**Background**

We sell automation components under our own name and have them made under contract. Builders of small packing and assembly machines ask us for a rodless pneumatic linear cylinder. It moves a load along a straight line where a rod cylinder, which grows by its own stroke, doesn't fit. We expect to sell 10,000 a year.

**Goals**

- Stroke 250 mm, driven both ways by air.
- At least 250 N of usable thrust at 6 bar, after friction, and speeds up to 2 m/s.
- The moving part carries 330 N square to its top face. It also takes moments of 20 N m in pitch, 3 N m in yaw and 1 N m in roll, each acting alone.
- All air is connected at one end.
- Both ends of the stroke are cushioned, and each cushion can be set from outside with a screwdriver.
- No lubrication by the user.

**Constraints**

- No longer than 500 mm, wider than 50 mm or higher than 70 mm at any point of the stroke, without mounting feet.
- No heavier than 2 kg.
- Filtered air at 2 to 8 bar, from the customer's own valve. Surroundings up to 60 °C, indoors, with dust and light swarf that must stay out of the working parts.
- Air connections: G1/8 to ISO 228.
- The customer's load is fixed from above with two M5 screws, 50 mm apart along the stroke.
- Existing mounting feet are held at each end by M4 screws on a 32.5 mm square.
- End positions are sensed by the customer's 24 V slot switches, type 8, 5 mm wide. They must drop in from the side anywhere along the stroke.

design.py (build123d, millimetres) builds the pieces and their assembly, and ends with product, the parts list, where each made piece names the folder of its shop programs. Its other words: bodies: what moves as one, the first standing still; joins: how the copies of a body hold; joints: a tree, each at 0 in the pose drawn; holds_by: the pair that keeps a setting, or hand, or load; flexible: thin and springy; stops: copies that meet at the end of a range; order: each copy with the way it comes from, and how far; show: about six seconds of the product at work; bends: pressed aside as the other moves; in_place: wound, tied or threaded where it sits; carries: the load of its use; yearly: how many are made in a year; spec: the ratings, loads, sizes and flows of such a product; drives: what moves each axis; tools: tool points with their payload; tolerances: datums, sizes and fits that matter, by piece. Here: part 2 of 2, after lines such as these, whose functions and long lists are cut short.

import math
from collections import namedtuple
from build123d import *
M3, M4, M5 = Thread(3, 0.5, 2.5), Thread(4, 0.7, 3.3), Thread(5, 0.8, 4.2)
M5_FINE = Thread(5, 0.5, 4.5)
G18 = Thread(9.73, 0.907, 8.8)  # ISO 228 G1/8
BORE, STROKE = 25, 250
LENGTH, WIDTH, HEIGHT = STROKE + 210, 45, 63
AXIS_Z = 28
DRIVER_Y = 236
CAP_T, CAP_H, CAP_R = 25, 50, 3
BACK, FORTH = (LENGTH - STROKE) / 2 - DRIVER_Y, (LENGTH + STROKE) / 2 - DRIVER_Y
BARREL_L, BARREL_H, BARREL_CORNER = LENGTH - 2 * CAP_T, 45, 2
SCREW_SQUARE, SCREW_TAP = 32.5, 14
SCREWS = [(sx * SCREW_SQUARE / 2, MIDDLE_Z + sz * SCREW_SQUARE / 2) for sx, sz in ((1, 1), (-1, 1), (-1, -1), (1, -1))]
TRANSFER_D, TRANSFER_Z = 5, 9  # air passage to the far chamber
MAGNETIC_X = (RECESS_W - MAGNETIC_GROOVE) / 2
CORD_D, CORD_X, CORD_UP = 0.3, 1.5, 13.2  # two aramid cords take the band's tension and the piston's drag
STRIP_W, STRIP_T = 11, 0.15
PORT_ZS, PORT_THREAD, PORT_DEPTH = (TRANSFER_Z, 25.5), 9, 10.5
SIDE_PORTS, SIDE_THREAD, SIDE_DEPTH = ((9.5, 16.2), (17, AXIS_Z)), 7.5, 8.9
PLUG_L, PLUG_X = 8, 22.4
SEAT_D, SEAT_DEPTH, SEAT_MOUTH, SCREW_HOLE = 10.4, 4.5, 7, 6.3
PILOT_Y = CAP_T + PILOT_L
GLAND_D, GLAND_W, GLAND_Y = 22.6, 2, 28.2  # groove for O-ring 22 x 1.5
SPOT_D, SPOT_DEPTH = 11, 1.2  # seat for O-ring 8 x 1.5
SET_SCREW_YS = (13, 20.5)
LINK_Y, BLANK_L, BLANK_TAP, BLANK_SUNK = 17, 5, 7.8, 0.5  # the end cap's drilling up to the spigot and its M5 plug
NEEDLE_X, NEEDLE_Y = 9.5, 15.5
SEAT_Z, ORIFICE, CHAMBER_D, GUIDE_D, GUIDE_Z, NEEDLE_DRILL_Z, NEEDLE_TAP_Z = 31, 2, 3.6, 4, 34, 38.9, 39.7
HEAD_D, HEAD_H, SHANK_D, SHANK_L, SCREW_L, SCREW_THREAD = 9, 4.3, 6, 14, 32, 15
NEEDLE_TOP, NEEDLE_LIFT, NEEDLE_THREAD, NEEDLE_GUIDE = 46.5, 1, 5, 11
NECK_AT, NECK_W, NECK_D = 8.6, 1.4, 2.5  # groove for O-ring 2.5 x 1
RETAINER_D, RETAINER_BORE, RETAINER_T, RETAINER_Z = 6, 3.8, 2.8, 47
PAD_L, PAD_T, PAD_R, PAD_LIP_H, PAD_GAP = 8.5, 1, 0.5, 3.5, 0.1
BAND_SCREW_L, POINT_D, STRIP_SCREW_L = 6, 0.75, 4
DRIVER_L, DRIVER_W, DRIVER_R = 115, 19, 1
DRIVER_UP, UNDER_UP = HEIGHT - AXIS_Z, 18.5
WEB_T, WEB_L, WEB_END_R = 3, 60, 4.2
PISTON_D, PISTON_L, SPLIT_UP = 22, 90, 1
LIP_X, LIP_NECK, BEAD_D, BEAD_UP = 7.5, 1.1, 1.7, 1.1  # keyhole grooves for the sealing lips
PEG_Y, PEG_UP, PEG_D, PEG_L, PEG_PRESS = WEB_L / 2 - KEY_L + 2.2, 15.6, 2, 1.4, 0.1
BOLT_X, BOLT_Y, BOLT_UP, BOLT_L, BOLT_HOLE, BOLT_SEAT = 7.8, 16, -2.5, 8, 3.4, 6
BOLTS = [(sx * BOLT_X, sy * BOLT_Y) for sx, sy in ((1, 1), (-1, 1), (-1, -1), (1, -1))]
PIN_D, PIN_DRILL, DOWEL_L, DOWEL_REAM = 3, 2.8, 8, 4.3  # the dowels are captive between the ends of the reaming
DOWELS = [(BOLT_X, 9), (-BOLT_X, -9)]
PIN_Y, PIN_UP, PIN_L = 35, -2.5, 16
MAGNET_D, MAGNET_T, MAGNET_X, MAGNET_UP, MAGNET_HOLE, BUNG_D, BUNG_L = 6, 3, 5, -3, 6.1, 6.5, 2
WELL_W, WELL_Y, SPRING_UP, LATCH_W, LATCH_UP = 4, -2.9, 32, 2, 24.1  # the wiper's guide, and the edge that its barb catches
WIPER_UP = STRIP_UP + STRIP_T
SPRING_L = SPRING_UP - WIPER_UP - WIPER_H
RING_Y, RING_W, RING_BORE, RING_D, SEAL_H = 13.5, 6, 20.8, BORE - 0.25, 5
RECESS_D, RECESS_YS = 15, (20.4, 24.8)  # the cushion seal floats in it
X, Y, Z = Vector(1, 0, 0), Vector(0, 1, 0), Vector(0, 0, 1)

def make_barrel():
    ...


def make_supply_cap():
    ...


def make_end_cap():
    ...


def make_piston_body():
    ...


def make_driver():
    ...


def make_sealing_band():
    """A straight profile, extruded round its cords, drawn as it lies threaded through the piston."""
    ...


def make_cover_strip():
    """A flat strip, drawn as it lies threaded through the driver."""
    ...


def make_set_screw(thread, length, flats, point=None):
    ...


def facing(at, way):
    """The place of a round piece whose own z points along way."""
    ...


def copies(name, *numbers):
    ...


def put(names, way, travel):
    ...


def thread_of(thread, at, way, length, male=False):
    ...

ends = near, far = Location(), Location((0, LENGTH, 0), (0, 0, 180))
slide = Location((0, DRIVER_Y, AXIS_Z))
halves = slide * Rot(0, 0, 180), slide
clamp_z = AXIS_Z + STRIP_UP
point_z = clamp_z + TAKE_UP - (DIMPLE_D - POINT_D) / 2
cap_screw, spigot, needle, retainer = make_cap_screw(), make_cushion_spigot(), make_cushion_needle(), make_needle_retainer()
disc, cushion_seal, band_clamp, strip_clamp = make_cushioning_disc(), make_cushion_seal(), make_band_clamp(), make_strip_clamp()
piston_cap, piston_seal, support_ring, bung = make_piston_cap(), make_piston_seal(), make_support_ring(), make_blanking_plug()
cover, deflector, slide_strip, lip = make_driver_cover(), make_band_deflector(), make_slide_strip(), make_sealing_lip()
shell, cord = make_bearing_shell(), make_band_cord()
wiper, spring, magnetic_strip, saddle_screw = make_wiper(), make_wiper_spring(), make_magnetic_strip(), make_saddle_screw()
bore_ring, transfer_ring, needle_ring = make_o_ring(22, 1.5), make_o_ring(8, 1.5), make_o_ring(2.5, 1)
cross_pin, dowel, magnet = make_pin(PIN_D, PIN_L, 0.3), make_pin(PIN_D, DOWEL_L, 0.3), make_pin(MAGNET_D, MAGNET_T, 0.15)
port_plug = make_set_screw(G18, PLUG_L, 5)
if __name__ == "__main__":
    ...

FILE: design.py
    band_screw, strip_screw = make_set_screw(M3, BAND_SCREW_L, 1.5, POINT_D), make_set_screw(M3, STRIP_SCREW_L, 1.5)
    assembly = Compound(children=[
        Location((0, CAP_T, 0)) * make_barrel(),  # Barrel-1
        near * make_supply_cap(),  # Supply cap-1
        far * make_end_cap(),  # End cap-1
        *[end * facing((x, SEAT_DEPTH, z), -Y) * cap_screw for end in ends for x, z in SCREWS],  # Cap screw
        *[facing((PLUG_X, *port), X) * port_plug for port in SIDE_PORTS],  # Port plug
        far * facing((PLUG_X, *SIDE_PORTS[1]), X) * port_plug,  # Port plug-3
        far * facing((0, LINK_Y, BLANK_SUNK), -Z) * make_set_screw(M5, BLANK_L, 2.5),  # Drilling plug-1
        *[end * facing((0, GLAND_Y, AXIS_Z), Y) * bore_ring for end in ends],  # Bore O-ring
        *[end * facing((0, CAP_T - SPOT_DEPTH / 2, TRANSFER_Z), Y) * transfer_ring for end in ends],  # Transfer O-ring
        *[end * facing((0, PILOT_Y, AXIS_Z), Y) * spigot for end in ends],  # Cushion spigot
        *[end * facing((0, PILOT_Y, AXIS_Z), Y) * disc for end in ends],  # Cushioning disc
        *[end * Location((NEEDLE_X, NEEDLE_Y, NEEDLE_TOP)) * needle for end in ends],  # Cushion needle
        *[end * Location((NEEDLE_X, NEEDLE_Y, NEEDLE_TOP - NECK_AT - NECK_W / 2)) * needle_ring for end in ends],  # Needle O-ring
        *[end * Location((NEEDLE_X, NEEDLE_Y, RETAINER_Z)) * retainer for end in ends],  # Needle retainer
        *[Location((side * MAGNETIC_X, LENGTH / 2, clamp_z)) * magnetic_strip for side in (-1, 1)],  # Magnetic strip
        slide * make_sealing_band(),  # Sealing band-1
        *[slide * Location((side * CORD_X, 0, 0)) * cord for side in (-1, 1)],  # Band cord
        slide * make_cover_strip(),  # Cover strip-1
        *[end * Location((0, 0, AXIS_Z)) * band_clamp for end in ends],  # Band clamp
        *[end * Location((0, CAP_T, clamp_z + STRIP_T)) * strip_clamp for end in ends],  # Strip clamp
        *[end * Location((0, SET_SCREW_YS[0], point_z + BAND_SCREW_L)) * band_screw for end in ends],  # Band screw
        *[end * Location((0, SET_SCREW_YS[1], clamp_z + STRIP_T + PAD_T + STRIP_SCREW_L)) * strip_screw for end in ends],  # Strip screw
        slide * make_driver(),  # Driver-1
        slide * make_piston_body(),  # Piston body-1
        *[slide * facing((x, y, BOLT_UP), -Z) * saddle_screw for x, y in BOLTS],  # Saddle screw
        *[slide * Location((x, y, SPLIT_UP - DOWEL_L / 2)) * dowel for x, y in DOWELS],  # Dowel
        *[half * facing((MAGNET_X, 0, MAGNET_UP), X) * magnet for half in halves],  # Sensor magnet
        *[half * facing((MAGNET_X + MAGNET_T, 0, MAGNET_UP), X) * bung for half in halves],  # Blanking plug
        *[half * Location((0, PISTON_L / 2, 0)) * piston_cap for half in halves],  # Piston cap
        *[half * facing((-PIN_L / 2, PIN_Y, PIN_UP), X) * cross_pin for half in halves],  # Cross pin
        *[half * Location((0, y, 0)) * shell for half in halves for y in (PIN_Y, -PIN_Y)],  # Bearing shell
        *[half * facing((0, PISTON_L / 2 + RING_Y, 0), Y) * support_ring for half in halves],  # Support ring
        *[half * facing((0, PISTON_L / 2 + RING_Y + RING_W, 0), Y) * piston_seal for half in halves],  # Piston seal
        *[half * facing((0, PISTON_L / 2 + RECESS_YS[0], 0), Y) * cushion_seal for half in halves],  # Cushion seal
        *[half * deflector for half in halves],  # Band deflector
        *[half * Location((WEB_T / 2, 0, PEG_UP)) * slide_strip for half in halves],  # Slide strip
        *[half * Location((LIP_X, 0, UNDER_UP)) * lip for half in halves],  # Sealing lip
        *[half * Location((0, DRIVER_L / 2 + WELL_Y, WIPER_UP)) * wiper for half in halves],  # Wiper
        *[half * Location((0, DRIVER_L / 2 + WELL_Y, SPRING_UP - SPRING_L)) * spring for half in halves],  # Wiper spring
        *[half * Location((0, DRIVER_L / 2, 0)) * cover for half in halves],  # Driver cover
    ])

# Copy 1 of a pair lies toward the supply cap or on the -x side, copy 2 opposite
PAIR = ((1, -1), (2, 1))
CAPS = {1: "Supply cap-1", 2: "End cap-1"}
NEEDLES = {1: (NEEDLE_X, NEEDLE_Y, NEEDLE_TOP), 2: (-NEEDLE_X, LENGTH - NEEDLE_Y, NEEDLE_TOP)}
SHUT, OPEN = -360 * NEEDLE_LIFT / M5_FINE.pitch, 360 * (RETAINER_Z - NEEDLE_TOP) / M5_FINE.pitch
NEWTONS_A_BAR = math.pi * BORE**2 / 40
PLUGS = {1: [put(copies("Port plug", 1, 2), X, 15)], 2: [put("Port plug-3", -X, 15), put("Drilling plug-1", -Z, 15)]}
NEEDLE_SEAT = [thread_of(M5_FINE, (NEEDLE_X, NEEDLE_Y, RETAINER_Z), -Z, RETAINER_Z - NEEDLE_TAP_Z)]
BAND_GUIDES = {"Sealing band-1": ("Band deflector", "Piston cap", "Support ring", "Piston seal"), "Cover strip-1": ("Band deflector", "Wiper", "Driver cover")}
BAND_GUIDES |= {cord: BAND_GUIDES["Sealing band-1"] for cord in copies("Band cord", 1, 2)}
ANODISED, SILVER, NATURAL = "#e4e5e7 anodised aluminium", "#dcddde paint", "#ece8d8 plastic"

product = {
    "name": "Rodless pneumatic cylinder, bore 25, stroke 250",
    "yearly": 10000,
    "pieces": {
        "Barrel": {"folder": "barrel", "material": "aluminium 6063-T6", "finish": ANODISED,
                   "threads": [thread_of(M5, (x, y, z), way, SCREW_TAP) for y, way in ((0, Y), (BARREL_L, -Y)) for x, z in SCREWS]},
        # Both caps are vacuum-impregnated and leak-tested at 8 bar; sealing faces, seats and threads stay free of paint
        "Supply cap": {"folder": "supply_cap", "material": "aluminium A380", "finish": SILVER, "threads": NEEDLE_SEAT},
        "End cap": {"folder": "end_cap", "material": "aluminium A380", "finish": SILVER, "threads": NEEDLE_SEAT},
        # Tightened to 4 N m
        "Cap screw": {"folder": "cap_screw", "material": "bolt steel 23MnB4", "finish": "zinc steel",
                      "threads": [thread_of(M5, (0, 0, -SCREW_L), Z, SCREW_THREAD, male=True)]},
        "Cushion spigot": {"folder": "cushion_spigot", "material": "aluminium 6061-T6", "finish": "aluminium"},
        "Cushioning disc": {"folder": "cushioning_disc", "material": "rubber NBR", "finish": "black rubber"},  # 90 Shore A
        "Cushion seal": {"folder": "cushion_seal", "material": "rubber NBR", "finish": "black rubber"},  # 90 Shore A
        "Cushion needle": {"folder": "cushion_needle", "material": "stainless steel 303", "finish": "stainless steel",
                           "threads": [thread_of(M5_FINE, (0, 0, 0), -Z, NEEDLE_THREAD, male=True)]},
        "Needle retainer": {"folder": "needle_retainer", "material": "aluminium 6061-T6", "finish": "aluminium"},
        "Sealing band": {"folder": "sealing_band", "material": "TPU", "finish": "#3f74c9 plastic"},  # 64 Shore D
        "Cover strip": {"folder": "cover_strip", "material": "stainless spring steel 301", "finish": "stainless steel", "flexible": True},
        "Band clamp": {"folder": "band_clamp", "material": "stainless steel 316", "finish": "stainless steel"},
        "Strip clamp": {"folder": "strip_clamp", "material": "steel DC01", "finish": "blackened steel"},
        "Driver": {"folder": "driver", "material": "aluminium 6061-T6", "finish": ANODISED},
        "Piston body": {"folder": "piston_body", "material": "aluminium 6063-T6", "finish": "aluminium"},
        "Piston cap": {"folder": "piston_cap", "material": "acetal (POM)", "finish": NATURAL},
        "Bearing shell": {"folder": "bearing_shell", "material": "acetal (POM)", "finish": NATURAL},
        "Support ring": {"folder": "support_ring", "material": "acetal (POM)", "finish": "grey plastic"},
        "Piston seal": {"folder": "piston_seal", "material": "TPU", "finish": "black rubber"},
        "Blanking plug": {"folder": "blanking_plug", "material": "TPU", "finish": "black plastic"},
        "Band deflector": {"folder": "band_deflector", "material": "acetal (POM)", "finish": NATURAL},
        "Slide strip": {"folder": "slide_strip", "material": "acetal (POM)", "finish": NATURAL},
        "Sealing lip": {"folder": "sealing_lip", "material": "rubber NBR", "finish": "black rubber"},
        "Wiper": {"folder": "wiper", "material": "acetal (POM)", "finish": "black plastic"},
        "Wiper spring": {"folder": "wiper_spring", "material": "stainless steel 304", "finish": "stainless steel"},
        "Driver cover": {"folder": "driver_cover", "material": "acetal (POM)", "finish": "black plastic"},
        "Magnetic strip": {"bought": "self-adhesive rubber-bonded ferrite magnetic strip 2 x 1.2, cut to 409", "material": "rubber", "finish": "dark grey rubber", "grams": 3.6},
        "Band cord": {"bought": "aramid tension cord 0.3 mm, from the reel", "material": "aramid cord", "finish": "yellow plastic", "grams": 0.04, "flexible": True},
        "Port plug": {"bought": "DIN 906 socket pipe plug G1/8 with thread sealant", "material": "steel", "finish": "zinc steel", "grams": 3.5,
                      "threads": [thread_of(G18, (0, 0, 0), -Z, PLUG_L, male=True)]},
        "Drilling plug": {"bought": "ISO4026 M5x5"},  # set in anaerobic thread sealant
        "Band screw": {"bought": "cone-point socket set screw M3x6 to ISO 4027, with a locking patch", "material": "steel", "finish": "blackened steel", "grams": 0.2,
                       "threads": [thread_of(M3, (0, 0, 0), -Z, BAND_SCREW_L - (M3.d - POINT_D) / 2, male=True)]},
        "Strip screw": {"bought": "ISO4026 M3x4"},  # with a locking patch
        "Saddle screw": {"bought": "ISO4762 M3x8"},  # with a locking patch
        "Dowel": {"bought": "ISO2338 3x8"},
        "Cross pin": {"bought": "ISO2338 3x16"},
        "Sensor magnet": {"bought": "MAGNET 6x3"},  # magnetised across its diameter; both lie with north toward the end cap
        "Bore O-ring": {"bought": "ORING 22x1.5"},
        "Transfer O-ring": {"bought": "ORING 8x1.5"},
        "Needle O-ring": {"bought": "ORING 2.5x1"},
    },
    "bodies": {
        "barrel": ["Barrel-1"],
        "piston": ["Driver-1", "Piston body-1", *copies("Saddle screw", 1, 2, 3, 4), *copies("Bearing shell", 1, 2, 3, 4),
                   *[copy for name in ("Dowel", "Sensor magnet", "Blanking plug", "Piston cap", "Cross pin", "Support ring", "Piston seal", "Band deflector",
                                       "Slide strip", "Sealing lip", "Wiper", "Wiper spring", "Driver cover", "Cushion seal")
                     for copy in copies(name, 1, 2)]],
        **{f"needle {n}": [f"Cushion needle-{n}", f"Needle O-ring-{n}"] for n in CAPS},
    },
    "joins": [join for n in CAPS for join in (
        [f"Cushion spigot-{n}", CAPS[n], "glue"],
        [f"Needle retainer-{n}", CAPS[n], "glue"],
        [f"Magnetic strip-{n}", "Barrel-1", "glue"],
        [f"Sensor magnet-{n}", "Piston body-1", "glue"],
        [f"Blanking plug-{n}", "Piston body-1", "press"],
        *[[shell, "Piston body-1", "press"] for shell in copies("Bearing shell", 2 * n - 1, 2 * n)],
        [f"Band cord-{n}", "Sealing band-1", "overmould"],
        [f"Band clamp-{n}", "Sealing band-1", "press"],
        *[[strip, f"Band deflector-{n}", "press"] for strip in copies("Slide strip", 1, 2)],
        [f"Wiper-{n}", f"Driver cover-{n}", "snap"],
        [f"Driver cover-{n}", "Driver-1", "snap"])],
    "joints": [
        {"name": "stroke", "type": "slide", "on": "barrel", "moves": "piston", "at": [0, DRIVER_Y, AXIS_Z], "axis": [0, 1, 0], "range": [BACK, FORTH]},
        *[{"name": f"cushion {n}", "type": "screw", "on": "barrel", "moves": f"needle {n}", "at": NEEDLES[n], "axis": [0, 0, 1],
           "pitch": M5_FINE.pitch, "range": [SHUT, OPEN], "holds_by": [f"Needle O-ring-{n}", CAPS[n]]} for n in CAPS],
    ],
    "stops": [
        {"joint": "stroke", "at": BACK, "between": ["Piston cap-1", "Cushioning disc-1"]},
        {"joint": "stroke", "at": FORTH, "between": ["Piston cap-2", "Cushioning disc-2"]},
        *[{"joint": f"cushion {n}", "at": SHUT, "between": [f"Cushion needle-{n}", CAPS[n]]} for n in CAPS],
        *[{"joint": f"cushion {n}", "at": OPEN, "between": [f"Cushion needle-{n}", f"Needle retainer-{n}"]} for n in CAPS],
    ],
    "bends": [*[[band, "Driver-1"] for band in BAND_GUIDES],
              *[[band, f"{guide}-{n}"] for band, guides in BAND_GUIDES.items() for guide in guides for n in CAPS]],
    # Supply: air at 2 to 8 bar from an outside 5/2 valve; the upper port drives the piston away, the lower one back. Nothing is electric.
    "drives": [{"joint": "stroke", "by": ["Barrel-1", "Piston body-1"], "rated": round(6 * NEWTONS_A_BAR), "peak": round(8 * NEWTONS_A_BAR),
                "speed": 2000, "brake": False}],
    "tools": [{"on": "Driver-1", "at": [0, DRIVER_Y, HEIGHT], "payload_kg": 33.6}],  # the 330 N that the bearings carry; at speed it needs outside shock absorbers
    # Limits about the bore's axis, each alone: 330 N square to the driver's top, 1 N m roll, 20 N m pitch, 3 N m yaw; a side load needs a guide of its own.
    # Bore, band, seals and the shells' grooves are greased for life (lithium soap, NLGI 1). 330 N press the shells with 0.4 MPa.
    "carries": [{"on": ["Driver-1"], "newtons": 330}],
    "order": [
        {"put": ["Barrel-1"]},
        put(copies("Magnetic strip", 1, 2), Z, 10),
        {"group": "driver", "steps": [
            {"put": ["Driver-1"]},
            *[put(f"Band deflector-{n}", Y * side, 40) for n, side in PAIR],
            *[put(f"Slide strip-{n}", X * side, 20) for n, side in PAIR],
            put(copies("Sealing lip", 1, 2), Y, 120)]},
        *[{"group": f"piston cap {n}", "steps": [{"put": [f"Piston cap-{n}"]}, put(f"Cushion seal-{n}", Y * side, 10)]} for n, side in PAIR],
        {"group": "piston", "steps": [
            {"put": ["Piston body-1"]},
            *[put(f"{name}-{n}", X * side, 15) for name in ("Sensor magnet", "Blanking plug") for n, side in PAIR],
            put(copies("Dowel", 1, 2), Z, 15),
            put("@driver", Z, 20),
            put(copies("Saddle screw", 1, 2, 3, 4), -Z, 25),
            *[put(f"@piston cap {n}", Y * side, 40) for n, side in PAIR],
            put(copies("Cross pin", 1, 2), X, 30),
            *[put(copies("Bearing shell", 2 * n - 1, 2 * n), X * side, 20) for n, side in PAIR],
            *[put(f"{name}-{n}", Y * side, 45) for name in ("Support ring", "Piston seal") for n, side in PAIR],
            {"put": ["Sealing band-1"], "in_place": "threaded"},
            {"put": copies("Band cord", 1, 2), "in_place": "threaded"}]},  # they come inside the band
        put("@piston", Y, LENGTH),
        put(copies("Band clamp", 1, 2), Z, 10),
        {"put": ["Cover strip-1"], "in_place": "threaded"},
        *[step for n, side in PAIR for step in (
            {"group": f"cover {n}", "steps": [{"put": [f"Driver cover-{n}"]}, put(f"Wiper spring-{n}", -Z, 20), put(f"Wiper-{n}", -Z, 15)]},
            put(f"@cover {n}", Y * side, 22))],
        *[step for n, side in PAIR for step in (
            {"group": f"spigot {n}", "steps": [
                {"put": [f"Cushion spigot-{n}"]},
                put(f"Cushioning disc-{n}", Y * -side, 30)]},
            {"group": f"throttle {n}", "steps": [{"put": [f"Cushion needle-{n}"]}, put(f"Needle O-ring-{n}", -Z, 15)]},
            {"group": f"cap {n}", "steps": [
                {"put": [CAPS[n]]},
                *PLUGS[n],
                put(f"@spigot {n}", Y * -side, 15),
                put([f"Bore O-ring-{n}", f"Transfer O-ring-{n}"], Y * -side, 40),
                put(f"@throttle {n}", Z, 25),
                put(f"Needle retainer-{n}", Z, 10)]},
            put(f"@cap {n}", Y * side, 50),
            put(copies("Cap screw", *range(4 * n - 3, 4 * n + 1)), Y * side, 40),
            put(f"Strip clamp-{n}", Y * -side, 12))],
        put(copies("Band screw", 1, 2), Z, 10),  # turned in until the band is taut, at about 25 N
        put(copies("Strip screw", 1, 2), Z, 10),  # 0.3 N m locks pad, strip and band clamp to the cap, metal on metal
    ],
    "show": [{"move": {"stroke": BACK}, "seconds": 1}, {"move": {"stroke": FORTH}, "seconds": 1.5}, {"move": {"stroke": BACK}, "seconds": 1.2},
             {"move": {"stroke": FORTH}, "seconds": 1.2}, {"move": {"stroke": 0}, "seconds": 1}],
    "tolerances": {"Barrel": {"features": [{"at": [0, BARREL_L / 2, AXIS_Z - BORE / 2], "size": "H9", "ra": 0.4}]}},  # the bore, after anodising
    "spec": {
        "size": [LENGTH, WIDTH, HEIGHT],
        "grams": 900 + 3.6 * STROKE,
        "mates": [["Supply cap-1", "G1/8"], ["Driver-1", "M5"], ["Cap screw-1", "M4"]],
        "loads": [{"on": "Driver-1", "newtons": 330, "way": [0, 0, -1], "at": [0, DRIVER_Y, HEIGHT]},
                  {"on": "Driver-1", "newtons": round(8 * NEWTONS_A_BAR), "way": [0, 1, 0], "at": [0, DRIVER_Y, HEIGHT]}, {"in": "Barrel-1", "bar": 8}],
        "work": [{"drive": "stroke", "by": "fluid", "out": "stroke", "travel": STROKE, "newtons": 250, "rated": round(6 * NEWTONS_A_BAR)}],
        "flows": [{"of": "air", "bar": 8, "in": [0, 3, PORT_ZS[1]], "out": [0, 100, AXIS_Z], "bore": 4},
                  {"of": "air", "bar": 8, "in": [0, 3, PORT_ZS[0]], "out": [0, LENGTH - 100, AXIS_Z], "bore": 4}],
    },
}
